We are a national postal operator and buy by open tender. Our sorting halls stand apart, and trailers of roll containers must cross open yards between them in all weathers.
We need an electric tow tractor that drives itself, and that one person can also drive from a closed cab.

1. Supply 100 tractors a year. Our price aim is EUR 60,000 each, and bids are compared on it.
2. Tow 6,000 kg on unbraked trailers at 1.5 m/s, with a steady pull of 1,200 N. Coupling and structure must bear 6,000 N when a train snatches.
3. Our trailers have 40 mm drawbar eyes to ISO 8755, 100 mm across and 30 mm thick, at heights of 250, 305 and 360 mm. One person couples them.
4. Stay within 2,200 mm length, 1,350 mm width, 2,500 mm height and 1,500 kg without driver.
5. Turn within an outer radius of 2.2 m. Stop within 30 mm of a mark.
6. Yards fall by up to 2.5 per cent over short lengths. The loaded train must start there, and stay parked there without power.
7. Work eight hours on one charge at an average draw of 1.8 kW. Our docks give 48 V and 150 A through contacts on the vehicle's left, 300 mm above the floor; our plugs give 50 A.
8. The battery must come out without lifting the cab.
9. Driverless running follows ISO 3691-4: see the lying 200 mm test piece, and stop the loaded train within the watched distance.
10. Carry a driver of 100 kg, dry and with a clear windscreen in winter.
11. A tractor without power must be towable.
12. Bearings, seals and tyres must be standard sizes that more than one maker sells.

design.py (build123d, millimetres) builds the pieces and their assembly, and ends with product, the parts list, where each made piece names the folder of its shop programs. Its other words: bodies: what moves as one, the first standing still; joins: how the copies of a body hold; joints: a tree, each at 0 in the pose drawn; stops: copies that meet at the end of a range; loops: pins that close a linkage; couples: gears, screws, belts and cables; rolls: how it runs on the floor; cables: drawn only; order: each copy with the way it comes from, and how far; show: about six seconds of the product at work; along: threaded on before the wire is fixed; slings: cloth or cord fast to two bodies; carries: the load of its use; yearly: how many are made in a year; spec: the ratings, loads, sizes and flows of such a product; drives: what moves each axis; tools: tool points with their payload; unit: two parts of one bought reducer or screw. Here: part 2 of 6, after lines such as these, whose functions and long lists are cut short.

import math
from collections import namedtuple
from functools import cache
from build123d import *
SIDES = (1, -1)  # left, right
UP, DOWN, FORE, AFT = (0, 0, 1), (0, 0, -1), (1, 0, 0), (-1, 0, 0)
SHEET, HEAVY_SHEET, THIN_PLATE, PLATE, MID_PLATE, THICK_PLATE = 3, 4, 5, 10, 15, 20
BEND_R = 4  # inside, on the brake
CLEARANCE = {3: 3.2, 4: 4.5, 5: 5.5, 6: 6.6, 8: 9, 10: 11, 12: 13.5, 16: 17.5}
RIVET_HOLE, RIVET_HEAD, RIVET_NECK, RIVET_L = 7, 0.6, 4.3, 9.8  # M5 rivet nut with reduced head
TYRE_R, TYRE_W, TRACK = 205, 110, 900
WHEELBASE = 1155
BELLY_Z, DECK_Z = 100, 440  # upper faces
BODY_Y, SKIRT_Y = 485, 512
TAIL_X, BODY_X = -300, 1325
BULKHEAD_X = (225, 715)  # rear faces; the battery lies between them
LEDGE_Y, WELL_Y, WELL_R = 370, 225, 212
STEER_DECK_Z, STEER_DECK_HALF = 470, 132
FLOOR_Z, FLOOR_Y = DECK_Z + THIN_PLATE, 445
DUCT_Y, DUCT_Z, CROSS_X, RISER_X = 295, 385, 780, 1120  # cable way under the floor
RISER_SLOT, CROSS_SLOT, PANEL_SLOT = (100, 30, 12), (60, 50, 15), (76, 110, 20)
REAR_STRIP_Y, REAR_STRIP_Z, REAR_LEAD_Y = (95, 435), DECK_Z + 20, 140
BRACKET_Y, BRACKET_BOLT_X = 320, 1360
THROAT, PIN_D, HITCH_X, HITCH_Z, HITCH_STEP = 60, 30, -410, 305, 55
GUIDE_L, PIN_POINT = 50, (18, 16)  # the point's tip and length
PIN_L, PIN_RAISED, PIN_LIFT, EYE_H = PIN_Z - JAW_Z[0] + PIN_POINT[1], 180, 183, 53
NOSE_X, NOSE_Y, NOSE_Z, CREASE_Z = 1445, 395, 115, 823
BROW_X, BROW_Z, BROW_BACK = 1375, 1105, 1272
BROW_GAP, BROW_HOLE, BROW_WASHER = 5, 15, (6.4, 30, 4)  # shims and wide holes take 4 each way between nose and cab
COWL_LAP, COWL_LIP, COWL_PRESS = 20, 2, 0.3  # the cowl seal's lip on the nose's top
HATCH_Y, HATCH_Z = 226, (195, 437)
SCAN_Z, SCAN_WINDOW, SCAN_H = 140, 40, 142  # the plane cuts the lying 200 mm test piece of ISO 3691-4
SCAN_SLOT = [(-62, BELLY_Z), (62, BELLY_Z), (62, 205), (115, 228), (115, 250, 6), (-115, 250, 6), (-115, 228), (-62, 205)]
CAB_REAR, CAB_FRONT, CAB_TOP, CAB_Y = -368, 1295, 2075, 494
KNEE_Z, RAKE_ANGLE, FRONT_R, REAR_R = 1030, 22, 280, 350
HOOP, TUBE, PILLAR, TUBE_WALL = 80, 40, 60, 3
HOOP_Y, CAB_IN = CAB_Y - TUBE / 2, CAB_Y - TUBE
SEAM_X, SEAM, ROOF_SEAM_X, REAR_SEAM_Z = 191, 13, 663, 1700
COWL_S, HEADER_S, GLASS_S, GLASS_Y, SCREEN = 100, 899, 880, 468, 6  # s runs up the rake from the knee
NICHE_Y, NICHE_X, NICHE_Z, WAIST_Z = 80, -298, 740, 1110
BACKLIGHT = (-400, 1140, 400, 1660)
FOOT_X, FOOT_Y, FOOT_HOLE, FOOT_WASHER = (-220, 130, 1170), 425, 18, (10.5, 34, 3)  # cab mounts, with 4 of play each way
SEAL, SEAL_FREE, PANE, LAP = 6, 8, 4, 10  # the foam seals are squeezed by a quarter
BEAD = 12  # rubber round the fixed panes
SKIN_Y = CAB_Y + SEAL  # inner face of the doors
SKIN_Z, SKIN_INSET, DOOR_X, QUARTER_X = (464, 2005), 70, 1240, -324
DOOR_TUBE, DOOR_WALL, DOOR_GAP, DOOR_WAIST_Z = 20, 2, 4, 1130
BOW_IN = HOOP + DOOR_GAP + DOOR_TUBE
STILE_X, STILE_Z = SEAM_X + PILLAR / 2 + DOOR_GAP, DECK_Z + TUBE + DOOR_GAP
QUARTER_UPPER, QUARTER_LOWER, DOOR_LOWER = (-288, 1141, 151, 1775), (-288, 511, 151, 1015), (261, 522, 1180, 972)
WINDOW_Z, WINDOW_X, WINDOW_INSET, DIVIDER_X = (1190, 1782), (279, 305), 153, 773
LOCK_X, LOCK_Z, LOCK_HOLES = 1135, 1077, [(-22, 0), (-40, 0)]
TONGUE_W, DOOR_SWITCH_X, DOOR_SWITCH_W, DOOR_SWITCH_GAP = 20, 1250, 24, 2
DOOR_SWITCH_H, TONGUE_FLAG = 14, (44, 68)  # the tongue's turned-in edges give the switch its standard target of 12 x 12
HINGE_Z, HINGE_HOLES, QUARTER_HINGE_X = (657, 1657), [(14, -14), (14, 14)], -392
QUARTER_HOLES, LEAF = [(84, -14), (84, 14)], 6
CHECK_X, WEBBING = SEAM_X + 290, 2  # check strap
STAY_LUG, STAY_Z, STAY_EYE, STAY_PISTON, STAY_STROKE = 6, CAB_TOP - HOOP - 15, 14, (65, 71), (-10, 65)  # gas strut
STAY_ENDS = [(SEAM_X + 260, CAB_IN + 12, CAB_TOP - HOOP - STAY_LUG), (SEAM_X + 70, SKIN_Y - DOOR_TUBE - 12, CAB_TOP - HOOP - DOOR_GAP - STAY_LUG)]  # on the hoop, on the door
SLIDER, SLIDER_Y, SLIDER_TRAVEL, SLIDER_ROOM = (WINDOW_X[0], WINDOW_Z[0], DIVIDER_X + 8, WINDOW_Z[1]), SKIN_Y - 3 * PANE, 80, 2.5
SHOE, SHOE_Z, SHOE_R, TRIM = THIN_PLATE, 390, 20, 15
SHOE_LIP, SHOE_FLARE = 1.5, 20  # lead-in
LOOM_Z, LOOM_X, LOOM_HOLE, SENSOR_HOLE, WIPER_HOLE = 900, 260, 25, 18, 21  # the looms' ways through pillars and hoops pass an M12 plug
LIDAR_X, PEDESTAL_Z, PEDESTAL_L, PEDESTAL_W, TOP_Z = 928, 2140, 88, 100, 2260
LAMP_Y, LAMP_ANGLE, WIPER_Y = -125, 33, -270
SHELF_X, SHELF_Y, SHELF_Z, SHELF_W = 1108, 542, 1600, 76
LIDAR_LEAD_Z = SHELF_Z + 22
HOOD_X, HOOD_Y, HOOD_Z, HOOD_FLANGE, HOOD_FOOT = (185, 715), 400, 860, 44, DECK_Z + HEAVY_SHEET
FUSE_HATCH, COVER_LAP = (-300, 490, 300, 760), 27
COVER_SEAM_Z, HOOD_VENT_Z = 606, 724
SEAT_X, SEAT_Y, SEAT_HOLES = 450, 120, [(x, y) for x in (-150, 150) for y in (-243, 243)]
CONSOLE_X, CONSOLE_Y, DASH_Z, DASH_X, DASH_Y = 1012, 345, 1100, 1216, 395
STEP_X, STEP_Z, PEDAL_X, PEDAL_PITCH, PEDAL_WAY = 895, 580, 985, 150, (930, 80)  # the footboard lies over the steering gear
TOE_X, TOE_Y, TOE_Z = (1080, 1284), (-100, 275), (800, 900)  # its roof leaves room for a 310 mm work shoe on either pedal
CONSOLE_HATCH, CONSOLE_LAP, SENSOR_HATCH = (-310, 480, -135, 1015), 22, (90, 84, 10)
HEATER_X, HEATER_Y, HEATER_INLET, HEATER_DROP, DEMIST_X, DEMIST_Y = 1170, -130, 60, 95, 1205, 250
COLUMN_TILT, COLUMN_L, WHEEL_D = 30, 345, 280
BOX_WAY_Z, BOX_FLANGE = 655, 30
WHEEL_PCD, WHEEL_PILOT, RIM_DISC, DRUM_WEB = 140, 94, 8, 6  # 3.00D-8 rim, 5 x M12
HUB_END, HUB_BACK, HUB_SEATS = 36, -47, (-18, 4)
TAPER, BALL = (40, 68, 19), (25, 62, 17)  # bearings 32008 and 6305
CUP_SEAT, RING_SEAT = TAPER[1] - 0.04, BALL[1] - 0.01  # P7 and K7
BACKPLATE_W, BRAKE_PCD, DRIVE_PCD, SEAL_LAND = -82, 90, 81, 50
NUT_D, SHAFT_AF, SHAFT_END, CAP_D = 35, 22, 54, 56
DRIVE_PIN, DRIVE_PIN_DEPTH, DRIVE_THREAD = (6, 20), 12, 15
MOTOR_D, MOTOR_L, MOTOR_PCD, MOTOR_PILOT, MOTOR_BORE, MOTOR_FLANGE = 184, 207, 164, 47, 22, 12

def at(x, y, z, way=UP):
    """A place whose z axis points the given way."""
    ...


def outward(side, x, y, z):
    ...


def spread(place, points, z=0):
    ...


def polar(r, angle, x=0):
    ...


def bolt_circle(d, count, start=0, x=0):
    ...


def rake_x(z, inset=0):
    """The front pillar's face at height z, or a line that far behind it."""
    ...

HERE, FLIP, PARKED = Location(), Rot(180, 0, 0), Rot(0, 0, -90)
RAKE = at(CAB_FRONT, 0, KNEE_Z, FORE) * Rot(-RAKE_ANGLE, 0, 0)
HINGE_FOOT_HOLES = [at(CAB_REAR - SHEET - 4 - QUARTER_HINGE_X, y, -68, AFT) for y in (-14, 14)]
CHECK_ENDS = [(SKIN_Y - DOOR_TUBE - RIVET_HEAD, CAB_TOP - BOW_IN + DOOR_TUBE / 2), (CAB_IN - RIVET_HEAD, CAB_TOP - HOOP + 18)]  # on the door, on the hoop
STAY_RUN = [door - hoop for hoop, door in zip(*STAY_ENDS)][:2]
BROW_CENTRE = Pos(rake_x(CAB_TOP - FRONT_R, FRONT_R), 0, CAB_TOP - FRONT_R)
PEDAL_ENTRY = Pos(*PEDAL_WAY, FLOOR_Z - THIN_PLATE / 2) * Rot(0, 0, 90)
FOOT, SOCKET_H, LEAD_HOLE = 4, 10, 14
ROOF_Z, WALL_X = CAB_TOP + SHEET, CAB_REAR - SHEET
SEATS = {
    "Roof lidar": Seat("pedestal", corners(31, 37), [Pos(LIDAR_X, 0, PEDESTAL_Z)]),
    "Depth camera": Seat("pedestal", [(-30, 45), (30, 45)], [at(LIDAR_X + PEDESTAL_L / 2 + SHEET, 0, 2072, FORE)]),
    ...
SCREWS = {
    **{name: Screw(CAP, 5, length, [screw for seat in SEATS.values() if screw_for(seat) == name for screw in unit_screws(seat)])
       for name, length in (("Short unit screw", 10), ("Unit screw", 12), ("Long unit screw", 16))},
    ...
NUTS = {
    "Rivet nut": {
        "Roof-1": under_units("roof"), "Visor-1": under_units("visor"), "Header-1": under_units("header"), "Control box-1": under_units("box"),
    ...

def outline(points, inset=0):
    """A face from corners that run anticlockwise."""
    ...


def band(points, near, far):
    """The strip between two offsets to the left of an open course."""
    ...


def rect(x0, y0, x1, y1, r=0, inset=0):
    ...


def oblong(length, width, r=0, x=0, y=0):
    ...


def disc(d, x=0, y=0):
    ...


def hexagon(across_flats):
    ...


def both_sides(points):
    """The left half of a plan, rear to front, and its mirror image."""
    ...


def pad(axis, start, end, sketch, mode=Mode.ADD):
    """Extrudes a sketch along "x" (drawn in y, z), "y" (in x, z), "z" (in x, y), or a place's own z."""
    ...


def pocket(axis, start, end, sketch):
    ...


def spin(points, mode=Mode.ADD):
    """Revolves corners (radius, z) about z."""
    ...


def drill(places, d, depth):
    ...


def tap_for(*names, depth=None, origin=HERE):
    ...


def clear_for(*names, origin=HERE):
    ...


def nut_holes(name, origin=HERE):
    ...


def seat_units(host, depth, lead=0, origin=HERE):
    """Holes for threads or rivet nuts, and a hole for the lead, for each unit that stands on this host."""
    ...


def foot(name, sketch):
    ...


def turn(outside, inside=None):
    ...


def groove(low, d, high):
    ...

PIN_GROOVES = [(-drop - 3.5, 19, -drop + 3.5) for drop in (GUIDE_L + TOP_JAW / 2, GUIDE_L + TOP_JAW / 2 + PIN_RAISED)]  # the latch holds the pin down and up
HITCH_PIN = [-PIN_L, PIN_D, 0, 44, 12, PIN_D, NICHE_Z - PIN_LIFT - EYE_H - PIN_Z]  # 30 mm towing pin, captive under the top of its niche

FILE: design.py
def make_hitch_pin():
    with BuildPart() as pin:
        turn(HITCH_PIN)
        spin([(PIN_POINT[0] / 2, -PIN_L), (PIN_D, -PIN_L), (PIN_D / 2, PIN_POINT[1] - PIN_L)], Mode.SUBTRACT)
        for sizes in PIN_GROOVES:
            groove(*sizes)
        drill([Pos(0, 0, HITCH_PIN[-1])], 12, 24)
    return pin.part


def make_pin_handle():
    with BuildPart() as eye:
        turn([-20, 12, 0, 30, 10])
        with Locations(at(0, 0, EYE_H - 27, FORE)):
            Torus(21, 6)
    return eye.part


def make_floor_plate():
    notch, step = WHEELBASE - STEER_DECK_HALF - 4, FOOT_X[2] - 40
    plan = [(BULKHEAD_X[1] + 3, FLOOR_Y, 5), (step, FLOOR_Y, 5), (step, DASH_Y, 5), (CAB_FRONT - 3, DASH_Y, 5), (CAB_FRONT - 3, WELL_Y + 26, 5), (notch, WELL_Y + 26, 3)]
    with BuildPart() as plate:
        pad("z", DECK_Z, FLOOR_Z, outline(both_sides(plan)))
        for s in SIDES:
            pocket("z", DECK_Z, FLOOR_Z, oblong(*RISER_SLOT, RISER_X, s * DUCT_Y))
        pocket(PEDAL_ENTRY, -THIN_PLATE, THIN_PLATE, oblong(*RISER_SLOT))
        clear_for("Floor screw", "Console screw")
        seat_units("floor", THIN_PLATE, lead=44)
    return plate.part


def make_floor_mat():
    rear, front = BULKHEAD_X[1] + 8, CONSOLE_X - 5
    with BuildPart() as mat:
        pad("z", FLOOR_Z, FLOOR_Z + 3, rect(rear, -DASH_Y, front, DASH_Y, 10))
        with Locations(((rear + front) / 2, 0, FLOOR_Z + 3)), GridLocations(0, 40, 1, 19):
            Box(front - rear - 20, 16, 4)
        pocket("z", FLOOR_Z, FLOOR_Z + 6, rect(STEP_X, TOE_Y[0] - SHEET, CAB_FRONT, TOE_Y[1] + SHEET, 2, -3))
        pocket(SEATS["Towing valve"].places[0], 0, 6, oblong(90, 60, 12))
    return mat.part


# ---------------------------------------------------------------- nose

FLANK_ANGLE = math.degrees(math.atan2(BODY_Y - NOSE_Y, NOSE_X - BODY_X))
SLOPE_ANGLE = math.degrees(math.atan2(NOSE_X - BROW_X, BROW_Z - CREASE_Z))


def flank_y(x):
    return NOSE_Y + (NOSE_X - x) * math.tan(math.radians(FLANK_ANGLE))


def make_nose_shell():
    t, cos, slope = HEAVY_SHEET, math.cos(math.radians(FLANK_ANGLE)), math.radians(SLOPE_ANGLE)
    back, low, top = BODY_X + 3, CREASE_Z - t * math.sin(slope), BROW_Z - t
    length = (NOSE_X - back) / cos

    def under_slope(z):
        return ((z - CREASE_Z) * math.tan(slope) + t / math.cos(slope)) / cos

    with BuildPart() as shell:
        pad("z", NOSE_Z, low, band(both_sides([(back, flank_y(back)), (NOSE_X, NOSE_Y, BEND_R + t)]), 0, t))
        for s in SIDES:
            flank = Pos(NOSE_X, s * NOSE_Y, 0) * Rot(0, 0, s * (180 - FLANK_ANGLE)) * Rot(90, 0, 0)
            pad(flank, 0, -s * t, outline([(under_slope(low), low), (length, low), (length, top), (under_slope(top), top, 8)]))
        pocket("x", NOSE_X - t, NOSE_X, outline(SCAN_SLOT))
        pocket("x", NOSE_X - t, NOSE_X, rect(26 - HATCH_Y, 275, HATCH_Y - 26, HATCH_Z[1] - 24, 10))
        nut_holes("Hatch screw")
    return shell.part


def make_nose_top():
    t, wide, ledge = HEAVY_SHEET, flank_y(BROW_X), BROW_X - 10
    rise = math.hypot(NOSE_X - BROW_X, BROW_Z - CREASE_Z) - 10
    with BuildPart() as top:
        pad("y", -wide, wide, band([(NOSE_X, CREASE_Z), (BROW_X, BROW_Z, BEND_R + t), (BROW_BACK, BROW_Z)], 0, t))
        pad("z", BROW_Z - t, BROW_Z, outline(both_sides([(BROW_BACK, BODY_Y, 4), (BODY_X, BODY_Y), (ledge, wide)])))
        for s in SIDES:
            pocket(at(NOSE_X, 0, CREASE_Z, FORE) * Rot(-SLOPE_ANGLE, 0, 0), -t - 1, 1, outline([(s * NOSE_Y, 0), (s * wide, 0), (s * wide, rise)]))
        drill(SCREWS["Brow screw"].places, BROW_HOLE, 2 * t)
    return top.part


def make_nose_foot():
    with BuildPart() as block:
        pad("z", 0, MID_PLATE, rect(-42, -55, 0, 55, 3))
        tap_for("Nose bolt", origin=Pos(NOSE_X, BRACKET_Y, BELLY_Z))
    return block.part


def make_service_cover():
    with BuildPart() as cover:
        pad("x", NOSE_X, NOSE_X + SHEET, rect(-HATCH_Y, HATCH_Z[0], HATCH_Y, HATCH_Z[1], 8))
        pocket("x", NOSE_X, NOSE_X + SHEET, outline(SCAN_SLOT))
        clear_for("Hatch screw")
    return cover.part


# ---------------------------------------------------------------- cab

HOOP_LINE = [(CAB_FRONT, DECK_Z), (CAB_FRONT, KNEE_Z, FRONT_R), (rake_x(CAB_TOP), CAB_TOP, FRONT_R), (CAB_REAR, CAB_TOP, REAR_R), (CAB_REAR, DECK_Z)]
BOW_LINE = [(CAB_FRONT, STILE_Z), *HOOP_LINE[1:3], (STILE_X, CAB_TOP)]


def hoop_ways(side):
    """Cable holes in a hoop, as (place, diameter): from the pillar, to the roof, to side lidar and stop button, and under mirror, door switch and cover."""
    stop_z = SEATS["Stop station"].places[0].position.Z
    return [(at(SEAM_X, side * HOOP_Y, CAB_TOP - HOOP, DOWN), LOOM_HOLE), (at(LOOM_X, side * CAB_IN, CAB_TOP - HOOP / 2, (0, -side, 0)), LOOM_HOLE),
            (outward(side, rake_x(LIDAR_LEAD_Z, HOOP / 2), CAB_Y, LIDAR_LEAD_Z), SENSOR_HOLE),
            (at(rake_x(stop_z), side * (HOOP_Y + 6), stop_z, FORE) * Rot(-RAKE_ANGLE, 0, 0), SENSOR_HOLE),
            *[(SEATS[name].places[SIDES.index(side)], SENSOR_HOLE) for name in ("Mirror", "Door switch")],
            (SEATS["Pillar cover"].places[SIDES.index(side)], LOOM_HOLE)]


def hoop(side):
    with BuildPart() as tube:
        pad("y", side * CAB_IN, side * CAB_Y, band(HOOP_LINE, 0, HOOP))
        pocket("y", side * (CAB_IN + TUBE_WALL), side * (CAB_Y - TUBE_WALL), band(HOOP_LINE, TUBE_WALL, HOOP - TUBE_WALL))
        drill(NUTS["Rivet nut"]["Left hoop-1" if side > 0 else "Right hoop-1"], RIVET_HOLE, 2 * TUBE_WALL)
        for place, d in hoop_ways(side):
            drill([place], d, 2 * TUBE_WALL)
    return tube.part


def make_left_hoop():
    return hoop(1)


def make_right_hoop():
    return hoop(-1)


def box_tube(axis, start, end, width, height, wall=TUBE_WALL):
    pad(axis, start, end, oblong(width, height))
    pocket(axis, start, end, oblong(width - 2 * wall, height - 2 * wall))


def make_sill():
    with BuildPart() as tube:
        box_tube("x", CAB_REAR + HOOP, CAB_FRONT - HOOP, TUBE, TUBE)
    return tube.part


def pillar(side):
    with BuildPart() as tube:
        box_tube("z", DECK_Z + TUBE, CAB_TOP - HOOP, PILLAR, TUBE)
        nut_holes("Quarter screw", origin=Pos(SEAM_X, side * HOOP_Y, 0))
        drill([outward(-side, 0, TUBE / 2, LOOM_Z)], LOOM_HOLE, 2 * TUBE_WALL)
    return tube.part


def make_left_pillar():
    return pillar(1)


def make_right_pillar():
    return pillar(-1)


def make_cross_rail():
    with BuildPart() as tube:
        box_tube("x", -CAB_IN, CAB_IN, TUBE, TUBE)
    return tube.part


def make_niche_rail():
    with BuildPart() as tube:
        box_tube("y", -CAB_IN, CAB_IN, HOOP, TUBE)
    return tube.part


HEADER = RAKE * Pos(0, HEADER_S, -TUBE / 2)
WIPER = SEATS["Wiper motor"].places[0] * Rot(0, 180, 0) * Pos(0, 0, TUBE + SHEET)  # on the visor's face


def make_header():
    with BuildPart() as tube:
        box_tube("x", -CAB_IN, CAB_IN, HOOP, TUBE)
        seat_units("header", 2 * TUBE_WALL, origin=HEADER)
        drill([HEADER.inverse() * WIPER], WIPER_HOLE, TUBE + SHEET)
    return tube.part


def make_cab_foot():
    with BuildPart() as lug:
        pad("z", 0, PLATE, outline([(-30, -24, 10), (30, -24, 10), (30, CAB_IN - FOOT_Y), (-30, CAB_IN - FOOT_Y)]))
        pocket("z", 0, PLATE, disc(FOOT_HOLE))
    return lug.part


def make_pillar_shoe(machined=True):
    drop, run = DECK_Z - SHOE_Z, (SHOE - SHOE_LIP) / math.tan(math.radians(SHOE_FLARE))
    with BuildPart() as shoe:  # laps the side plate with 4 of play, and its bevel leads the cab in as it is lowered
        pad("z", 0, SHOE, outline([(-HOOP / 2, 0), (-HOOP / 2, -drop, SHOE_R), (HOOP / 2, -drop, SHOE_R), (HOOP / 2, 0)]))
        if machined:
            pocket("x", -HOOP, HOOP, outline([(-drop, SHOE_LIP), (run - drop, SHOE), (-drop, SHOE)]))
    return shoe.part


def make_pillar_trim():
    with BuildPart() as trim:
        pad("y", -SEAL / 2, SEAL / 2, band([(CAB_FRONT - 45, SHOE_Z), (CAB_FRONT, SHOE_Z, SHOE_R), (CAB_FRONT, KNEE_Z - 55)], -TRIM, 0))
    return trim.part


def make_roof():
    with BuildPart() as roof:
        pad("y", -CAB_Y, CAB_Y, band([(ROOF_SEAM_X - 1, CAB_TOP), HOOP_LINE[3], (CAB_REAR, REAR_SEAM_Z + 1)], -SHEET, 0))
        seat_units("roof", SHEET, LEAD_HOLE)
    return roof.part


VISOR_WAY = BROW_CENTRE * Rot(0, 46, 0) * Pos(0, 0, FRONT_R + SHEET)  # under the pedestal


def make_visor():
    edge = (RAKE * Pos(0, GLASS_S + 2, 0)).position
    with BuildPart() as visor:
        pad("y", -CAB_Y, CAB_Y, band([(edge.X, edge.Z), HOOP_LINE[2], (ROOF_SEAM_X + 1, CAB_TOP)], -SHEET, 0))
        seat_units("visor", SHEET, LEAD_HOLE)
        drill([WIPER], WIPER_HOLE, SHEET)
        drill([VISOR_WAY], LOOM_HOLE, 2 * SHEET)
    return visor.part


def make_rear_wall():
    with BuildPart() as wall:
        pad("x", WALL_X, CAB_REAR, rect(-CAB_Y, DECK_Z, CAB_Y, REAR_SEAM_Z - 1))
        pocket("x", WALL_X, CAB_REAR, rect(*BACKLIGHT, 40))
        pocket("x", WALL_X, CAB_REAR, rect(SHEET - NICHE_Y, 0, NICHE_Y - SHEET, NICHE_Z, 5))
        seat_units("rear wall", SHEET, LEAD_HOLE)
        drill([at(WALL_X, s * REAR_LEAD_Y, REAR_STRIP_Z, AFT) for s in SIDES], LEAD_HOLE, SHEET)
        nut_holes("Hinge foot screw")
    return wall.part


def make_pin_niche():
    with BuildPart() as niche:
        pad("z", DECK_Z, NICHE_Z, band(both_sides([(CAB_REAR, NICHE_Y), (NICHE_X, NICHE_Y, BEND_R + SHEET)]), 0, SHEET))
    return niche.part


def make_front_wall():
    top = BROW_Z - HEAVY_SHEET - BROW_GAP
    with BuildPart() as wall:
        pad("y", SEAL - CAB_Y, CAB_Y - SEAL, band([(CAB_FRONT + 38, top), (CAB_FRONT, top, BEND_R + SHEET), (CAB_FRONT, DECK_Z)], 0, SHEET))
        for s in SIDES:
            pocket("z", top - SHEET, top, oblong(40, 40, 4, BODY_X + 15, s * BODY_Y))
        pocket("x", CAB_FRONT, CAB_FRONT + SHEET, disc(HEATER_INLET, HEATER_Y, DASH_Z - THIN_PLATE - HEATER_DROP))  # fresh air from the nose
        nut_holes("Brow screw")
    return wall.part


def make_cowl_gusset():
    top = BROW_Z - HEAVY_SHEET - BROW_GAP
    with BuildPart() as gusset:  # shuts the wedge between the front wall and the leaning pillar
        pad("y", -SHEET / 2, SHEET / 2, rect(rake_x(BROW_Z), KNEE_Z - 12, CAB_FRONT, top))
        pocket("y", -SHEET, SHEET, outline(HOOP_LINE))
    return gusset.part


def make_cowl_seal():
    root, tip, low = (RAKE * Pos(0, COWL_S - 6, 1)).position, BROW_BACK + COWL_LAP, BROW_Z - COWL_PRESS
    with BuildPart() as strip:  # its lip springs down on the nose, and sheds the windscreen's water over the joint
        pad(RAKE, 0, SHEET, rect(-BODY_Y, COWL_S - TUBE / 2, BODY_Y, COWL_S - 1))
        pad("y", -BODY_Y, BODY_Y, band([(root.X, root.Z), (tip - 10, low, 10), (tip, low)], 0, COWL_LIP))
    return strip.part


def make_brow_seal():
    rear, low = CAB_FRONT + BEND_R + SHEET, BROW_Z - HEAVY_SHEET - BROW_GAP
    with BuildPart() as strip:  # shuts the gap behind the shims against draught
        pad("y", SHEET - BODY_Y, BODY_Y - SHEET, rect(rear, low, rear + 6, low + BROW_GAP + 2))
    return strip.part


PEDESTAL_X = (LIDAR_X - PEDESTAL_L / 2, LIDAR_X + PEDESTAL_L / 2 + SHEET - THIN_PLATE)


def make_lidar_pedestal():
    rear, front = PEDESTAL_X[0], PEDESTAL_X[1] + THIN_PLATE
    with BuildPart() as pedestal:
        pad("y", -PEDESTAL_W / 2, PEDESTAL_W / 2, band([(front, PEDESTAL_Z - 124), (front, PEDESTAL_Z, 2 * THIN_PLATE), (rear, PEDESTAL_Z)], 0, THIN_PLATE))
        seat_units("pedestal", THIN_PLATE, SENSOR_HOLE)
    return pedestal.part


def make_pedestal_cheek():
    (rear, front), low, top = PEDESTAL_X, PEDESTAL_Z - 170, PEDESTAL_Z - THIN_PLATE
    with BuildPart() as cheek:
        pad("y", -SHEET / 2, SHEET / 2, outline([(rear, low), (LIDAR_X, low), (front, low + 45), (front, top, THIN_PLATE), (rear, top)]))
        pocket("y", -SHEET, SHEET, outline(HOOP_LINE, -SHEET))
    return cheek.part


def lidar_shelf(side):
    rear, front, low, bend = SHELF_X - SHELF_W / 2, SHELF_X + SHELF_W / 2, SHELF_Z - 56, 2 * THIN_PLATE
    line = [(side * (SHELF_Y + SHELF_W / 2), SHELF_Z), (side * CAB_Y, SHELF_Z, bend), (side * CAB_Y, SHELF_Z - 2 * bend)]
    leg = [(rear - 40, low, 4), (front - 30, low, 10), (front, SHELF_Z - 26, 10), (front, SHELF_Z - 2 * bend), (rear - 40, SHELF_Z - 2 * bend, 4)]
    with BuildPart() as shelf:
        pad("x", rear, front, band(line, 0, side * THIN_PLATE))
        pad("y", side * CAB_Y, side * (CAB_Y + THIN_PLATE), outline(leg))
        seat_units("shelf", THIN_PLATE)
    return shelf.part


def make_left_lidar_shelf():
    return lidar_shelf(1)


def make_right_lidar_shelf():
    return lidar_shelf(-1)


def make_lidar_cheek():
    low, top, front, lap = SHELF_Z + 2, SHELF_Z + 78, SHELF_X - 14, 25
    with BuildPart() as cheek:  # shields the lidar from the wiper's spray
        pad("y", -SHEET / 2, SHEET / 2, outline([(rake_x(low, lap), low, 4), (front, low, 4), (front, top, 10), (rake_x(top, lap), top, 4)]))
    return cheek.part


def make_windscreen():
    with BuildPart() as glass:
        pad("z", 0, SCREEN, rect(-GLASS_Y, COWL_S, GLASS_Y, GLASS_S, 15))
    return glass.part


def make_rear_window():
    with BuildPart() as glass:
        pad("x", WALL_X - PANE, WALL_X, rect(*BACKLIGHT, 40, -LAP))
    return glass.part


# ---------------------------------------------------------------- doors and quarter frames, each drawn about its own middle plane

def door_edge(rear):
    knee = KNEE_Z - (DOOR_X - rake_x(KNEE_Z, SKIN_INSET)) / math.tan(math.radians(RAKE_ANGLE))
    low, top = SKIN_Z
    return [(rear, low, 10), (DOOR_X, low, 10), (DOOR_X, knee, 150), (rake_x(top, SKIN_INSET), top, FRONT_R - SKIN_INSET), (rear, top, 10)]


QUARTER_EDGE = [(QUARTER_X, SKIN_Z[0], 10), (SEAM_X - SEAM / 2, SKIN_Z[0], 10), (SEAM_X - SEAM / 2, SKIN_Z[1], 10), (QUARTER_X, SKIN_Z[1], REAR_R - SKIN_INSET)]
WINDOW = [(WINDOW_X[0], WINDOW_Z[0], 25), (rake_x(WINDOW_Z[0], WINDOW_INSET), WINDOW_Z[0], 25),
          (rake_x(WINDOW_Z[1], WINDOW_INSET), WINDOW_Z[1], 120), (WINDOW_X[1], WINDOW_Z[1], 25)]
SKIN = Pos(0, SKIN_Y + SHEET / 2, 0)


def make_door_skin():
    with BuildPart() as skin:
        pad("y", -SHEET / 2, SHEET / 2, outline(door_edge(SEAM_X + SEAM / 2)))
        for opening in (outline(WINDOW), rect(*DOOR_LOWER, 8), disc(20.5, LOCK_X, LOCK_Z)):
            pocket("y", -SHEET, SHEET, opening)
        clear_for("Hinge screw", "Lock screw", origin=SKIN)
    return skin.part


def make_quarter_frame():
    with BuildPart() as skin:
        pad("y", -SHEET / 2, SHEET / 2, outline(QUARTER_EDGE))
        for opening in (QUARTER_UPPER, QUARTER_LOWER):
            pocket("y", -SHEET, SHEET, rect(*opening, 8))
        clear_for("Quarter screw", origin=SKIN)
        clear_for("Leaf screw", origin=SKIN)
    return skin.part


BOW_HOLE = outward(1, CHECK_X, DOOR_TUBE / 2, CHECK_ENDS[0][1])


def make_door_bow():
    half = DOOR_TUBE / 2
    with BuildPart() as tube:
        pad("y", -half, half, band(BOW_LINE, BOW_IN - DOOR_TUBE, BOW_IN))
        pocket("y", DOOR_WALL - half, half - DOOR_WALL, band(BOW_LINE, BOW_IN - DOOR_TUBE + DOOR_WALL, BOW_IN - DOOR_WALL))
        drill([BOW_HOLE], RIVET_HOLE, DOOR_TUBE)
    return tube.part


def make_door_stile():
    with BuildPart() as tube:
        box_tube("z", STILE_Z, CAB_TOP - BOW_IN, DOOR_TUBE, DOOR_TUBE, DOOR_WALL)
    return tube.part


def make_door_bottom_rail():
    with BuildPart() as tube:
        box_tube("x", STILE_X + DOOR_TUBE, CAB_FRONT - BOW_IN, DOOR_TUBE, DOOR_TUBE, DOOR_WALL)
    return tube.part


WAIST_END = rake_x(DOOR_WAIST_Z, BOW_IN)


def make_door_waist_rail():
    with BuildPart() as tube:
        box_tube("x", STILE_X + DOOR_TUBE, WAIST_END + DOOR_TUBE, DOOR_TUBE, DOOR_TUBE, DOOR_WALL)
        split(bisect_by=Plane((WAIST_END, 0, 0), z_dir=Plane(RAKE).z_dir), keep=Keep.BOTTOM)
    return tube.part


def seal(edge):
    with BuildPart() as ring:  # the hollow section is drawn solid
        pad("y", -SEAL_FREE / 2, SEAL_FREE / 2, outline(edge, 0.5))
        pocket("y", -SEAL, SEAL, outline(edge, 9.5))
    return ring.part


def make_door_seal():
    return seal(door_edge(SEAM_X + 22))


def make_quarter_seal():
    return seal(QUARTER_EDGE)


def pane(opening):
    with BuildPart() as glass:
        pad("y", -PANE / 2, PANE / 2, rect(*opening, 8, -LAP))
    return glass.part


def make_door_pane():
    return pane(DOOR_LOWER)


def make_upper_quarter_pane():
    return pane(QUARTER_UPPER)


def make_lower_quarter_pane():
    return pane(QUARTER_LOWER)


def bead(opening):
    with BuildPart() as rubber:  # lies on the glass and covers the skin's cut edge
        pad("y", -HEAVY_SHEET / 2, HEAVY_SHEET / 2, rect(*opening, 8))
        pocket("y", -HEAVY_SHEET, HEAVY_SHEET, rect(*opening, 8 + BEAD, BEAD))
    return rubber.part


def lights(inset):
    """The window's two fields, behind and ahead of the divider."""
    return [(outline(WINDOW, inset) & rect(start, 0, end, CAB_TOP, inset=inset + 1)).faces()[0] for start, end in ((0, DIVIDER_X), (DIVIDER_X, CAB_FRONT))]


def make_window_frame():
    with BuildPart() as frame:
        pad("y", -PANE / 2, PANE / 2, outline(WINDOW, -LAP))
        for light in lights(8):
            pocket("y", -PANE, PANE, light)
    return frame.part


def make_main_light():
    with BuildPart() as glass:
        pad("y", -PANE / 2, PANE / 2, rect(*SLIDER, 5))
    return glass.part


def make_window_track():
    rear, low, end, top = *SLIDER[:2], SLIDER[2] + SLIDER_TRAVEL, SLIDER[3] + SLIDER_ROOM
    line = [(end + 6, low), (rear, low), (rear, top), (end + 6, top)]
    with BuildPart() as track:  # flocked channel behind the frame
        pad("y", -2 * PANE, 2 * PANE, band(line, 0.1, 6))
        pad("y", 0.2 - PANE, PANE - 0.2, band(line, -8, 6))
        pocket("y", -PANE / 2 - 0.1, PANE / 2 + 0.1, rect(rear, low, end, top))
    return track.part


def make_window_catch():
    with BuildPart() as catch:
        pad("y", -8, 8, oblong(12, 60, 4))
    return catch.part


def make_front_light():
    with BuildPart() as glass:
        pad("y", -PANE / 2, PANE / 2, lights(1)[1])
    return glass.part


def make_door_hinge_base():
    with BuildPart() as base:  # in the seam
        pad("y", -55, 55, disc(7))
        for s in SIDES:
            pad("y", s * 25.1, s * 55, disc(12))
            pad("y", s * 25.1, s * 55, rect(-5, -SHEET - SEAL, 5, 0))
    return base.part


def make_door_hinge_leaf():
    with BuildPart() as leaf:
        pad("y", -25, 25, disc(12))
        pad("y", -25, 25, outline([(0, -5), (5, -8), (21, -8), (21, -SHEET), (0, -SHEET)]))
        pocket("y", -25, 25, disc(7.1))
        drill(spread(HERE, HINGE_HOLES), 5, 8)
    return leaf.part


def make_check_strap():
    (door_y, door_z), (hoop_y, hoop_z) = CHECK_ENDS
    reach, axis_y, r = CHECK_X - SEAM_X, SKIN_Y + SHEET, (door_y - hoop_y) / 2
    taut = math.dist((axis_y - door_y, axis_y + reach, door_z), (reach, hoop_y, hoop_z))  # with the door at 90 degrees
    low, near, far = (door_z + hoop_z + math.pi * r - taut) / 2 - r, door_y - WEBBING / 2, hoop_y - WEBBING / 2
    with BuildPart() as strap:
        pad("x", -12.5, 12.5, band([(near, door_z + 9), (near, low, r), (far, low, r), (far, hoop_z + 9)], -WEBBING / 2, WEBBING / 2))
        drill([outward(1, 0, y, z) for y, z in CHECK_ENDS], CLEARANCE[5], WEBBING)
    return strap.part


def make_stay_lug():
    with BuildPart() as lug:
        pad("z", 0, STAY_LUG, rect(-32, -12, 12, 12, 2))
        pocket("z", 0, STAY_LUG, disc(6))
    return lug.part


def stay_eye(x, end):
    top = STAY_ENDS[end][2] - STAY_Z - 0.1
    pad("z", top - STAY_EYE + 0.2, top, disc(16, x))
    pocket("z", -STAY_EYE, STAY_EYE, disc(8.1, x))


def make_stay_tube():
    with BuildPart() as tube:  # past centre it presses the door shut; at 90 degrees it holds it open with 16 N m
        pad("x", 0, 14, disc(8))
        pad("x", 14, 150, disc(15))
        pocket("x", STAY_PISTON[0] + STAY_STROKE[0], STAY_PISTON[1] + STAY_STROKE[1], disc(12.1))
        pocket("x", STAY_PISTON[1], 150, disc(6.1))
        stay_eye(0, 0)
    return tube.part


def make_stay_rod():
    length = math.hypot(*STAY_RUN)
    with BuildPart() as rod:
        pad("x", *STAY_PISTON, disc(12))
        pad("x", STAY_PISTON[1], length, disc(6))
        stay_eye(length, 1)
    return rod.part


def make_stay_screw():
    with BuildPart() as screw:
        turn([-STAY_EYE - 5, 13, -STAY_EYE, 8, 0, 6, STAY_LUG - 0.5])
        pocket("z", -STAY_EYE - 5, -STAY_EYE - 2, hexagon(4))
    return screw.part

def make_quarter_hinge_foot():
    wall = WALL_X - QUARTER_HINGE_X
    with BuildPart() as hinge:
        pad("y", -26, 26, rect(wall - FOOT, -78, wall, -18))
        pad("y", -26, 26, disc(10))
        for s in SIDES:
            pad("y", s * 12.1, s * 26, disc(32))
            pad("y", s * 12.1, s * 26, outline([(-10, -8), (wall - FOOT, -50), (wall, -50), (wall, -8)]))
        drill(HINGE_FOOT_HOLES, CLEARANCE[5], FOOT)
        drill([hole * Pos(0, 0, RIVET_HEAD - FOOT) for hole in HINGE_FOOT_HOLES], 9, RIVET_HEAD)
    return hinge.part


def make_quarter_hinge_leaf():
    with BuildPart() as leaf:
        pad("y", -12, 12, disc(32))
        pad("z", 0, LEAF, outline(both_sides([(0, 12), (24, 12), (60, 24), (94, 24, 6)])))
        pocket("y", -12, 12, disc(10.1))
        drill(spread(HERE, QUARTER_HOLES, LEAF), 5, LEAF)
    return leaf.part


LOCK_DEPTH = SKIN_Y + SHEET - CAB_IN


def make_lock_body():
    with BuildPart() as body:
        pad("z", -20, -SHEET, rect(-50, -16, 13, 16, 5))
        pad("z", -LOCK_DEPTH + 0.1, 2, disc(20))
        pocket("z", -LOCK_DEPTH, 2, disc(12.1))
        drill(spread(HERE, LOCK_HOLES), 4, 14)
    return body.part


def make_lock_tongue():
    with BuildPart() as tongue:
        pad("z", -LOCK_DEPTH - 5, -LOCK_DEPTH - 3, rect(-70, -TONGUE_W / 2, 76, TONGUE_W / 2, 8))  # its tail is the inside handle
        extrude(tongue.faces().sort_by(Axis.Z)[-1], amount=3, taper=62)  # the ramp draws the door onto its seal
        for s in SIDES:
            pad("y", s * (TONGUE_W / 2 - 2), s * TONGUE_W / 2, rect(TONGUE_FLAG[0], -LOCK_DEPTH - DOOR_SWITCH_H - 1, TONGUE_FLAG[1], -LOCK_DEPTH - 3))
        turn([-LOCK_DEPTH - 3, 12, 2.1, 18, 5])
        pocket("z", 0, 5, oblong(2, 9))
    return tongue.part


def make_door_switch():
    half = DOOR_SWITCH_W / 2
    with BuildPart() as switch:  # senses the tongue behind the pillar, so only a door that is shut and locked counts
        foot("Door switch", rect(-76, -half, 26, half, 3))
        pad("z", FOOT, DOOR_SWITCH_H, rect(-76, -half, -38, half, 3))
        pad("z", FOOT, 12, disc(20))
    return switch.part


# ---------------------------------------------------------------- sensors, lamps and fittings

def make_roof_lidar():
    top = TOP_Z - PEDESTAL_Z
    with BuildPart() as lidar:
        foot("Roof lidar", oblong(84, 84, 6))
        spin([(0, FOOT), (43, FOOT), (43, 42), (41, 44), (41, top - 22), (43, top - 20), (43, top, 5), (0, top)])
    return lidar.part


def make_side_lidar():
    with BuildPart() as lidar:
        foot("Side lidar", oblong(SHELF_W - 2, SHELF_W - 2, 6))
        spin([(0, FOOT), (34, FOOT), (34, 36), (32, 38), (32, 66), (34, 68), (34, 82, 6), (0, 82)])
    return lidar.part


def make_depth_camera():
    with BuildPart() as camera:
        foot("Depth camera", rect(-45, -55, 45, 54, 4))
        pad("x", -45, 45, outline([(-55, FOOT), (36, FOOT), (5, 58, 6), (-66, 36, 6)]))
        drill(spread(Pos(0, -30, 48) * Rot(17, 0, 0), [(-24, 0), (24, 0)]), 22, 4)
    return camera.part


def make_safety_scanner():
    low, high = (SCAN_Z - BELLY_Z + s * SCAN_WINDOW / 2 for s in (-1, 1))
    with BuildPart() as scanner:  # hangs head down from the roof of its bracket
        foot("Safety scanner", rect(-58, -72, 40, 72, 6))
        pad("y", -55, 55, band([(52, SCAN_H), (-58, SCAN_H, 6), (-58, FOOT)], 0, FOOT))
        pad("z", high, SCAN_H - FOOT, oblong(104, 110, 22))
        spin([(0, low - 14), (53, low - 14, 4), (53, low), (50, low), (38, high), (0, high)])
        pocket("x", 50, 52, oblong(50, 20, 3, 0, high + 34))
    return scanner.part


def make_rear_scanner():
    with BuildPart() as scanner:  # its plane lies 130 above the floor, under drawbar and pin
        foot("Rear scanner", oblong(80, 136, 6))
        pad("z", FOOT, 38, oblong(100, 100, 20))
        spin([(0, 38), (34, 38), (42, 70), (44, 70), (44, 80, 4), (0, 80)])
    return scanner.part


def make_antenna():
    with BuildPart() as puck:
        foot("Antenna", oblong(84, 22, 10))
        spin([(0, 0), (28, 0), (26, 14, 8), (0, 16)])
    return puck.part


def make_thermometer():
    with BuildPart() as probe:  # the louvres keep sun and rain off its two elements
        foot("Thermometer", oblong(80, 30, 8))
        pad("z", FOOT, 50, disc(16))
        for z in range(8, 49, 10):
            pad("z", z, z + 4, disc(44))
    return probe.part


Lamp = namedtuple("Lamp", "d height base lens end")
ROOF_LAMP, TAIL_LAMP = Lamp(48, 25, 16, 62, 112), Lamp(62, 8, 59, 104, 164)


def lamp_base(name, lamp):
    with BuildPart() as base:
        foot(name, rect(-24, -10, 24, lamp.lens - 2, 4))
        pad("y", lamp.base, lamp.lens, disc(lamp.d, 0, lamp.height))
    return base.part


def lamp_lens(lamp):
    with BuildPart() as lens:
        pad("y", lamp.lens, lamp.end, disc(lamp.d, 0, lamp.height))
        fillet(lens.edges().filter_by(GeomType.CIRCLE).sort_by(Axis.Y)[-1], 12)
    return lens.part


def make_roof_lamp():
    return lamp_base("Roof lamp", ROOF_LAMP)


def make_roof_lamp_lens():
    return lamp_lens(ROOF_LAMP)


def make_tail_lamp():
    return lamp_base("Tail lamp", TAIL_LAMP)


def make_tail_lamp_lens():
    return lamp_lens(TAIL_LAMP)


def make_work_lamp():
    with BuildPart() as lamp:
        foot("Work lamp", oblong(168, 22, 8))
        pad("z", FOOT, 22, oblong(60, 20, 4))
        head = Pos(0, 0, 28) * Rot(LAMP_ANGLE, 0, 0)
        pad(head, -12, 28, oblong(138, 56, 14))
        pocket(head, 25, 28, oblong(122, 42, 8))
    return lamp.part


def make_mirror():
    with BuildPart() as mirror_head:  # the pillar hides it from the seat, so it is a camera that looks aft for the operator panel
        foot("Mirror", rect(-13, -31, 24, 31, 4))
        pad("z", FOOT, 24, rect(-8, -12, 24, 12, 4))
        pad("x", 12, 40, rect(-46, 6, 46, 66, 16))
        fillet(mirror_head.faces().sort_by(Axis.X)[-1].edges(), 10)
        pad("x", 4, 12, disc(30, 0, 46))
        pocket("x", 4, 7, disc(22, 0, 46))
    return mirror_head.part


def make_pillar_cover():
    with BuildPart() as cover:  # shuts the hole through which the leads in the front pillar are drawn
        foot("Pillar cover", oblong(HOOP - 6, 100, 8))
        pad("z", FOOT, 10, oblong(HOOP - 16, 60, 8))
        chamfer(cover.faces().sort_by(Axis.Z)[-1].edges(), 3)
    return cover.part


def make_grab_handle():
    with BuildPart() as handle:  # for the step up to the cab floor
        foot("Grab handle", oblong(30, 356, 8))
        pocket("z", 0, FOOT, oblong(40, 220))  # leaves two feet
        for s in SIDES:
            pad("z", FOOT, 50, disc(16, 0, s * 122))
        pad("y", -132, 132, disc(20, 0, 50))
    return handle.part


def make_stop_station():
    with BuildPart() as station:
        foot("Stop station", rect(-114, -16, 0, 16, 4))
        pad("z", -100, FOOT, oblong(68, 68, 8))
        pad("z", FOOT, 14, disc(30))
        pocket("z", 0, 14, disc(18.2))
    return station.part


def make_stop_button():
    with BuildPart() as button:
        spin([(0, 5), (9, 5), (9, 20), (32, 22), (32, 40, 12), (0, 46)])
    return button.part


WIPER_PARK, WIPER_REACH, BLADE = 22, 400, 400
WIPER_RANGE = [angle - WIPER_PARK for angle in (-15, 80)]  # from straight down; ahead of the driver it wipes from 1450 to 1805 high


def make_wiper_motor():
    with BuildPart() as motor:
        foot("Wiper motor", oblong(124, 56, 6))
        pad("z", FOOT, 58, oblong(84, 60, 18))
        pad("z", -TUBE - 14, 0, disc(20))
        pocket("z", -TUBE - 14, 20, disc(10.1))
    return motor.part


def make_wiper_spindle():
    with BuildPart() as spindle:
        pad("z", -TUBE - 22, 28, disc(10))
        pocket("z", 12, 28, rect(4, -5, 6, 5))
    return spindle.part


def make_wiper_arm():
    tip, heel = -WIPER_REACH - BLADE / 2, BLADE / 2 - WIPER_REACH
    with BuildPart() as arm:
        pad("z", 12, 32, disc(40))
        for s in SIDES:
            pad("z", 22, 28, band([(s * 13, 0), (s * 16, -140), (s * 4, -WIPER_REACH)], -3.5, 3.5))
        pad("z", 14, 28, oblong(18, 40, 3, 0, -WIPER_REACH))
        pad("x", -4, 4, outline([(tip, SCREEN - SHEET), (heel, SCREEN - SHEET), (heel, 10), (-WIPER_REACH, 20), (tip, 10)]))
        pocket("z", 12, 28, (disc(10) - rect(4, -5, 6, 5)).faces()[0])
    return arm.part


def make_inching_station():
    with BuildPart() as station:
        foot("Inching station", oblong(56, 180, 6))
        pad("z", FOOT, 26, oblong(56, 144, 8))
        for y, d, top in ((-48, 28, 34), (-8, 28, 34), (42, 40, 38)):  # back, forward and stop
            pad("z", 26, top, disc(d, 0, -y))
    return station.part


def make_trailer_socket():
    with BuildPart() as socket:
        foot("Trailer socket", oblong(92, 60, 12))
        turn([FOOT, 54, 28, 60, 34])
    return socket.part


def make_charging_block():
    with BuildPart() as block:
        foot("Charging block", oblong(186, 70, 6))
        pad("z", FOOT, 20, oblong(150, 70, 6))
        for x in (-38, 38):
            pad("z", 20, 23, oblong(56, 50, 4, x))
    return block.part


def make_charging_socket():
    with BuildPart() as socket:
        foot("Charging socket", oblong(100, 60, 6))
        pad("z", FOOT, 24, oblong(66, 56, 8))
    return socket.part


SWITCH_D, SWITCH_TRAVEL, SWITCH_STUDS = 60, 8, [(x, 0, -80) for x in (-16, 16)]


def make_battery_switch():
    with BuildPart() as switch:
        foot("Battery switch", oblong(100, 70, 12))
        turn([-70, SWITCH_D, 1, 30, 14])
        with Locations(*SWITCH_STUDS):
            Cylinder(8, SOCKET_H, align=(Align.CENTER, Align.CENTER, Align.MIN))
        pocket("z", -18, 14, disc(12.2))  # guide of the knob's stem
        pocket("z", -22 - SWITCH_TRAVEL, -18, disc(18.4))
    return switch.part


def make_battery_knob():
    with BuildPart() as knob:
        spin([(0, -22), (9, -22), (9, -18), (6, -18), (6, 24), (22, 24), (22, 36, 8), (0, 40)])
    return knob.part


def make_cab_heater():
    nozzle = (DEMIST_X - HEATER_X, HEATER_Y)
    with BuildPart() as heater:  # blows fresh air through the dashboard's slots onto the windscreen
        foot("Cab heater", oblong(40, 224, 6))
        pad("z", 0, 150, rect(-30, -90, DASH_X - HEATER_X - 3, 90, 8))
        pad("z", 150, 158, rect(24, -15, 40, 85, 3))  # grip of the filter, which draws out downward
        pad("z", 0, 40, oblong(18, 2 * DEMIST_Y + 10, 4, *nozzle))
        pocket("z", 0, 36, oblong(12, 2 * DEMIST_Y, 2, *nozzle))
        pad("x", 0, CAB_FRONT - HEATER_X - 1, disc(HEATER_INLET + 12, 0, HEATER_DROP))
        pocket("x", 45, CAB_FRONT - HEATER_X, disc(HEATER_INLET, 0, HEATER_DROP))
    return heater.part


# ---------------------------------------------------------------- hood, seat and controls

HOOD_LINE = [(HOOD_Y + HOOD_FLANGE, HOOD_FOOT), (HOOD_Y, HOOD_FOOT, BEND_R), (HOOD_Y, HOOD_Z, BEND_R + HEAVY_SHEET)]


def make_hood():
    with BuildPart() as hood:
        pad("x", *HOOD_X, band(HOOD_LINE + [(-p[0], *p[1:]) for p in HOOD_LINE[::-1]], 0, HEAVY_SHEET))
        clear_for("Hood screw")
        nut_holes("Seat bolt")
        seat_units("hood", HEAVY_SHEET, SWITCH_D + 2)
    return hood.part


def hood_end():
    y, z = HOOD_Y - HEAVY_SHEET, HOOD_Z - HEAVY_SHEET
    return outline([(-y, DECK_Z + 1), (y, DECK_Z + 1), (y, z, BEND_R), (-y, z, BEND_R)])


def make_hood_front():
    with BuildPart() as plate:
        pad("x", HOOD_X[1] - SHEET, HOOD_X[1], hood_end())
        pocket("x", HOOD_X[1] - SHEET, HOOD_X[1], rect(*FUSE_HATCH, 20))
        nut_holes("Cover screw")
    return plate.part


def hatch_cover(low, top):
    pad("x", HOOD_X[1], HOOD_X[1] + SHEET, rect(FUSE_HATCH[0] - COVER_LAP, low, FUSE_HATCH[2] + COVER_LAP, top, 8))
    clear_for("Cover screw")


def make_fuse_cover():
    with BuildPart() as cover:  # the cab's air leaves by its vent
        hatch_cover(COVER_SEAM_Z + 1, FUSE_HATCH[3] + COVER_LAP)
        with Locations(at(HOOD_X[1], 0, HOOD_VENT_Z, FORE)), GridLocations(146, 12, 4, 5):
            Box(140, 7, 4 * SHEET, mode=Mode.SUBTRACT)
    return cover.part


def make_kick_plate():
    with BuildPart() as plate:
        hatch_cover(FUSE_HATCH[1] - COVER_LAP, COVER_SEAM_Z - 1)
    return plate.part


def make_hood_back():
    with BuildPart() as plate:
        pad("x", HOOD_X[0], HOOD_X[0] + SHEET, hood_end())
        pocket("x", HOOD_X[0], HOOD_X[0] + SHEET, rect(-270, 0, 270, BOX_WAY_Z + 60, 20))  # cables and cooling air
    return plate.part


def make_console():
    with BuildPart() as console:
        pad("z", FLOOR_Z, DASH_Z - THIN_PLATE, band(both_sides([(CAB_FRONT - 6, CONSOLE_Y), (CONSOLE_X, CONSOLE_Y, BEND_R + SHEET)]), -SHEET, 0))
        pocket(RAKE, -TUBE - 4, 4, oblong(2 * CAB_IN, TUBE + 8, 0, 0, COWL_S))  # close round the cowl rail, so that no hand reaches the steering gear
        for opening in (rect(TOE_Y[0] - SHEET, 0, TOE_Y[1] + SHEET, TOE_Z[1]), rect(*CONSOLE_HATCH, 15)):
            pocket("x", CONSOLE_X - SHEET, CONSOLE_X + SHEET, opening)
        nut_holes("Console cover screw")
    return console.part


def make_console_cover():
    with BuildPart() as cover:  # over the steering gears, their motor, its plugs and the heater's filter
        pad("x", CONSOLE_X - SHEET, CONSOLE_X, rect(*CONSOLE_HATCH, inset=-CONSOLE_LAP))
        fillet(cover.edges().filter_by(Axis.X), 8)
        clear_for("Console cover screw")
    return cover.part


STEP_LINE = [(TOE_X[1] + SHEET, STEP_Z), (STEP_X, STEP_Z, 2 * THIN_PLATE), (STEP_X, FLOOR_Z)]
TOE_LINE = [(TOE_X[1], STEP_Z), (TOE_X[1], TOE_Z[0], BEND_R), (TOE_X[0], TOE_Z[1], BEND_R), (CONSOLE_X + SHEET, TOE_Z[1])]


def make_footboard():
    with BuildPart() as step:  # 420 under the cushion
        pad("y", *TOE_Y, band(STEP_LINE, 0, THIN_PLATE))
        pocket("z", STEP_Z - THIN_PLATE, STEP_Z, oblong(*SENSOR_HATCH, WHEELBASE))
        seat_units("footboard", THIN_PLATE, lead=44)
        tap_for("Sensor cover screw")
    return step.part


def make_sensor_cover():
    length, width, r = SENSOR_HATCH
    with BuildPart() as cover:  # over the steering's angle sensor
        pad("z", STEP_Z, STEP_Z + SHEET, oblong(length + 2 * LAP, width + 2 * CONSOLE_LAP, r, WHEELBASE))
        clear_for("Sensor cover screw")
    return cover.part


def make_toe_box():
    with BuildPart() as box:
        pad("y", *TOE_Y, band(TOE_LINE, -SHEET, 0))
    return box.part


def make_toe_cheek():
    wall, under_step = CONSOLE_X + SHEET, STEP_Z - THIN_PLATE
    step = [(wall, FLOOR_Z), (wall, under_step), (STEP_LINE[0][0], under_step), STEP_LINE[0], *TOE_LINE,
            (CONSOLE_X, TOE_Z[1]), (CONSOLE_X, STEP_Z + 40), (CONSOLE_X - 40, STEP_Z), *STEP_LINE[1:]]
    with BuildPart() as cheek:
        pad("y", -SHEET / 2, SHEET / 2, outline(step))
        pad("y", -SHEET / 2, SHEET / 2, band(TOE_LINE, -SHEET, 0))
    return cheek.part


def make_console_foot():
    with BuildPart() as strip:
        pad("z", -HEAVY_SHEET / 2, HEAVY_SHEET / 2, rect(CONSOLE_X + 18, CONSOLE_Y, CAB_FRONT - 15, DASH_Y - 1, 2))
        clear_for("Console screw", origin=Pos(0, 0, FLOOR_Z + HEAVY_SHEET / 2))
    return strip.part


def make_dashboard():
    with BuildPart() as dash:
        pad("y", -DASH_Y, DASH_Y, band([(DASH_X, DASH_Z), (CONSOLE_X - 14, DASH_Z, 2 * THIN_PLATE), (CONSOLE_X - 44, DASH_Z - 50)], 0, THIN_PLATE))
        seat_units("dash", THIN_PLATE, LEAD_HOLE)
        seat_units("under dash", THIN_PLATE)
        with Locations((DEMIST_X, 0, DASH_Z)), GridLocations(0, DEMIST_Y / 2, 1, 4):
            Box(8, DEMIST_Y / 2 - 15, 4 * THIN_PLATE, mode=Mode.SUBTRACT)
    return dash.part


def make_seat():
    with BuildPart() as seat:
        for x in (-150, 150):
            pad("z", 0, 5, oblong(40, 510, 8, x))
        drill(spread(HERE, SEAT_HOLES, 5), CLEARANCE[8], 5)
        pad("z", 5, 45, oblong(380, 360, 30))
        with BuildPart() as cushion:
            pad("y", -225, 225, outline([(-230, 40, 30), (235, 40, 30), (235, 145, 45), (-230, 115, 30)]))
            fillet(cushion.faces().filter_by(Axis.Y).edges(), 22)
        with BuildPart() as back:
            lean = at(-235, 0, 70, FORE) * Rot(-10, 0, 0)
            pad(lean, 0, 85, outline([(-225, 0, 40), (225, 0, 40), (205, 365, 70), (-205, 365, 70)]))
            fillet(back.faces().sort_by(SortBy.AREA)[-2:].edges(), 24)
        for s in SIDES:
            with BuildPart() as bolster:
                pad(lean, 50, 125, oblong(64, 240, 28, s * 176, 185))
                fillet(bolster.faces().sort_by(Axis.X)[-1].edges(), 20)
    return seat.part


COLUMN = Rot(0, -COLUMN_TILT, 0)


def make_steering_column():
    with BuildPart() as column:
        pad(COLUMN, -40, 170, oblong(64, 70, 22))
        pad(COLUMN, 170, COLUMN_L - 60, oblong(92, 110, 28))
        for s in SIDES:  # stalks
            pad(COLUMN * outward(s, 0, 50, COLUMN_L - 90), 0, 105, disc(14))
        split(bisect_by=Plane.XY)
        foot("Steering column", oblong(130, 130, 10))
        pocket(COLUMN, COLUMN_L - 140, COLUMN_L, disc(20.1))
    return column.part


def make_steering_wheel():
    rim = WHEEL_D / 2 - 13
    with BuildPart() as wheel:
        Torus(rim, 13)
        spin([(0, -140), (10, -140), (10, -58), (28, -58), (42, 10, 8), (0, 12)])
        for angle in (60, 180, 300):
            pad(Rot(0, 0, angle), -6, 5, rect(20, -14, rim, 14))
        knob = Pos(*polar(rim - 28, 300))
        pad(knob, 0, 30, disc(14))
        with Locations(knob * Pos(0, 0, 42)):
            Sphere(21)
    return wheel.part


def make_operator_panel():
    with BuildPart() as panel:
        foot("Operator panel", oblong(90, 222, 6))
        pad("y", -92, 92, outline([(-45, FOOT), (45, FOOT), (45, 120, 8), (20, 130, 8)]))
        pad(at(-25, 68, 43, FORE) * Rot(27, 0, 0), -22, 2, disc(32))  # stop button
    return panel.part


def make_brake_reservoir():
    with BuildPart() as tank:
        foot("Brake reservoir", oblong(80, 20, 8))
        spin([(0, 0), (23, 0), (23, 26), (20, 28), (20, 42, 6), (0, 42)])
    return tank.part


PEDAL_HINGE, PEDAL_ANGLE, PEDAL_TRAVEL = (-25, 20), 20, 15  # heel down, the foot makes 90 to 108 degrees with the shin
PEDAL = Pos(PEDAL_HINGE[0], 0, PEDAL_HINGE[1])


def pedal_base(name, d, depth):
    with BuildPart() as base:
        foot(name, oblong(140, 120, 6))
        pad("y", -42, 42, disc(10, *PEDAL_HINGE))
        for s in SIDES:
            pad("y", s * 36.2, s * 42, oblong(26, 36, 6, *PEDAL_HINGE))
        pad("y", -20, 20, outline([(5, FOOT), (60, FOOT), *[(x, PEDAL_HINGE[1] + (x - PEDAL_HINGE[0]) * math.tan(math.radians(PEDAL_ANGLE - PEDAL_TRAVEL))) for x in (60, 5)]]))
        pad("z", -depth, 0, disc(d))
    return base.part


def make_accelerator_base():
    return pedal_base("Accelerator base", 24, 15)


def make_brake_pedal_base():
    return pedal_base("Brake pedal base", 40, 110)


def treadle():
    with BuildPart() as pedal:
        pad("z", 0, 8, rect(0, -36, 200, 36, 6))
        pad("y", -36, 36, disc(22))
        pocket("y", -36, 36, disc(10.1))
        with BuildSketch(), Locations((145, 0)), GridLocations(26, 20, 4, 3):
            SlotOverall(20, 11)
        extrude(amount=8, mode=Mode.SUBTRACT)
    return pedal.part


def make_accelerator():
    return treadle()


def make_brake_pedal():
    return treadle()


VALVE_DEPTH = 45


def make_towing_valve():
    with BuildPart() as valve:  # a quarter turn dumps the accumulator, and leaves the drums to the pedal
        foot("Towing valve", oblong(84, 54, 10))
        turn([-VALVE_DEPTH, 40, 1, 36, 18])
        pocket("z", -30, 18, disc(12.1))
        pocket("z", 6, 18, disc(22))  # the collar keeps feet off the spindle
    return valve.part


def make_valve_spindle():
    with BuildPart() as spindle:
        turn([-30, 12, 6])
        pad("z", 6, 16, oblong(8, 8))
    return spindle.part


# ---------------------------------------------------------------- wheels, hubs and brakes

RIM_R, RIM_W = 101.5, 76  # 3.00D-8


def make_tyre():
    half = [(RIM_R, RIM_W / 2), (121, RIM_W / 2), (124, TYRE_W / 2 - 6), (160, TYRE_W / 2 + 1, 60), (TYRE_R, TYRE_W / 2 - 5, 18),
            (TYRE_R, 21), (TYRE_R - 7, 20), (TYRE_R - 7, 15), (TYRE_R, 14)]
    with BuildPart() as tyre:
        spin(both_sides(half))
    return tyre.part


def make_rim():
    half = [(WHEEL_PILOT / 2 + 0.1, RIM_DISC / 2), (RIM_R - 4, RIM_DISC / 2, 4), (RIM_R - 4, RIM_W / 2 + 4, 4), (119, RIM_W / 2 + 5), (119, RIM_W / 2), (RIM_R, RIM_W / 2)]
    with BuildPart() as rim:
        spin(both_sides(half))
        drill(spread(HERE, bolt_circle(WHEEL_PCD, 5), RIM_DISC / 2), CLEARANCE[12], RIM_DISC)
    return rim.part


DRUM_W = -RIM_DISC / 2 - DRUM_WEB
HUB = [HUB_BACK, 86, DRUM_W - 16, 164, DRUM_W, WHEEL_PILOT - 0.05, HUB_END]
HUB_BORE = [HUB_BACK, CUP_SEAT, HUB_SEATS[0], 60, HUB_SEATS[1], CUP_SEAT, HUB_END]
CONE_W = (HUB_SEATS[0] - TAPER[2], HUB_SEATS[1] + TAPER[2])  # backs of the two inner rings
JOURNAL = TAPER[0] - 0.02
DRIVE_PINS = bolt_circle(DRIVE_PCD, 8, 22.5)  # they carry the wheel's 675 N m, 2.1 kN each


def make_hub():
    with BuildPart() as hub:
        turn(HUB, HUB_BORE)
        drill(spread(HERE, bolt_circle(WHEEL_PCD, 5), DRUM_W), 12, 16)
        drill(spread(HERE, bolt_circle(DRIVE_PCD, 8), HUB_END), 6, DRIVE_THREAD)
        drill(spread(HERE, DRIVE_PINS, HUB_END), DRIVE_PIN[0], DRIVE_PIN_DEPTH)
        with Locations(*spread(HERE, DRIVE_PINS, HUB_END - DRIVE_PIN_DEPTH)):
            Cone(0, DRIVE_PIN[0] / 2, 0.3 * DRIVE_PIN[0], align=(Align.CENTER, Align.CENTER, Align.MAX), mode=Mode.SUBTRACT)
    return hub.part


def make_brake_drum():
    outer, pilot = -RIM_DISC / 2, WHEEL_PILOT / 2 + 0.1
    with BuildPart() as drum:
        spin([(pilot, DRUM_W), (85, DRUM_W), (85, BACKPLATE_W + 12), (92, BACKPLATE_W + 12), (92, outer, 5), (pilot, outer)])
        drill(spread(HERE, bolt_circle(WHEEL_PCD, 5), outer), CLEARANCE[12], DRUM_WEB)
    return drum.part


BRAKE_PORT = Pos(-78, 0, BACKPLATE_W - 12)


def make_backplate():
    face = BACKPLATE_W + PLATE
    with BuildPart() as plate:
        spin([(62, face), (66, face), (66, -54), (78, -54), (78, face + 4), (84.5, face + 4), (84.5, -32), (78, -32), (78, -48), (62, -48)])
        pocket("z", face, 0, oblong(200, 50))  # leaves the two shoes
        turn([BACKPLATE_W, 188, face], [BACKPLATE_W, SEAL_LAND + 0.1, face])
        pad("y", -27, 27, disc(24, -68, face + 11))  # wheel cylinder
        pad("z", face, -50, oblong(20, 52, 3, 70))  # abutment
        pad(BRAKE_PORT, 0, 12, disc(12))
        drill(spread(HERE, bolt_circle(BRAKE_PCD, 4, 45), face), 8, PLATE)
    return plate.part


def make_taper_cup():
    with BuildPart() as ring:
        spin([(28.25, 0), (TAPER[1] / 2, 0, 1), (TAPER[1] / 2, 14.5), (31.85, 14.5)])
    return ring.part


def make_taper_cone():
    bore, _, width = TAPER
    with BuildPart() as ring:  # rollers and cage are drawn as one cone
        spin([(bore / 2, 0), (24, 0), (24, 2), (28.7, 2), (31.8, 14.5), (28, 15.5), (28, width), (bore / 2, width, 1)])
    return ring.part


def ring(bore, d, width):
    with BuildPart() as part:
        turn([0, d, width], [0, bore, width])
    return part.part


BALL_R, BALL_PITCH_R = 5.7, (BALL[0] + BALL[1]) / 4


def make_ball_outer_ring():
    with BuildPart() as outer:
        turn([0, *BALL[1:]], [0, 37.1, BALL[2]])
        with Locations((0, 0, BALL[2] / 2)):
            Torus(BALL_PITCH_R, BALL_R + 0.02, mode=Mode.SUBTRACT)
    return outer.part


def make_ball_inner_ring():
    with BuildPart() as inner:  # the balls are drawn as one ring
        turn([0, 36.6, BALL[2]], [0, BALL[0], BALL[2]])
        with Locations((0, 0, BALL[2] / 2)):
            Torus(BALL_PITCH_R, BALL_R)
    return inner.part


def lip_seal(bore, d, width):
    with BuildPart() as lip:
        spin([(bore / 2 + 1, 0), (d / 2, 0), (d / 2, width), (d / 2 - 2, width), (d / 2 - 2, 2), (bore / 2 + 3, 2), (bore / 2 + 3, width - 1), (bore / 2, width - 1), (bore / 2, width - 3)])
    return lip.part


def make_hub_seal():
    return lip_seal(SEAL_LAND, TAPER[1], 8)


def make_input_seal():
    return lip_seal(BALL[0], MOTOR_PILOT, 7)


def make_lock_nut():
    with BuildPart() as nut:
        turn([0, 52, 8], [0, NUT_D, 8])
        with PolarLocations(26, 4):
            Box(4, 5, 16, mode=Mode.SUBTRACT)
    return nut.part
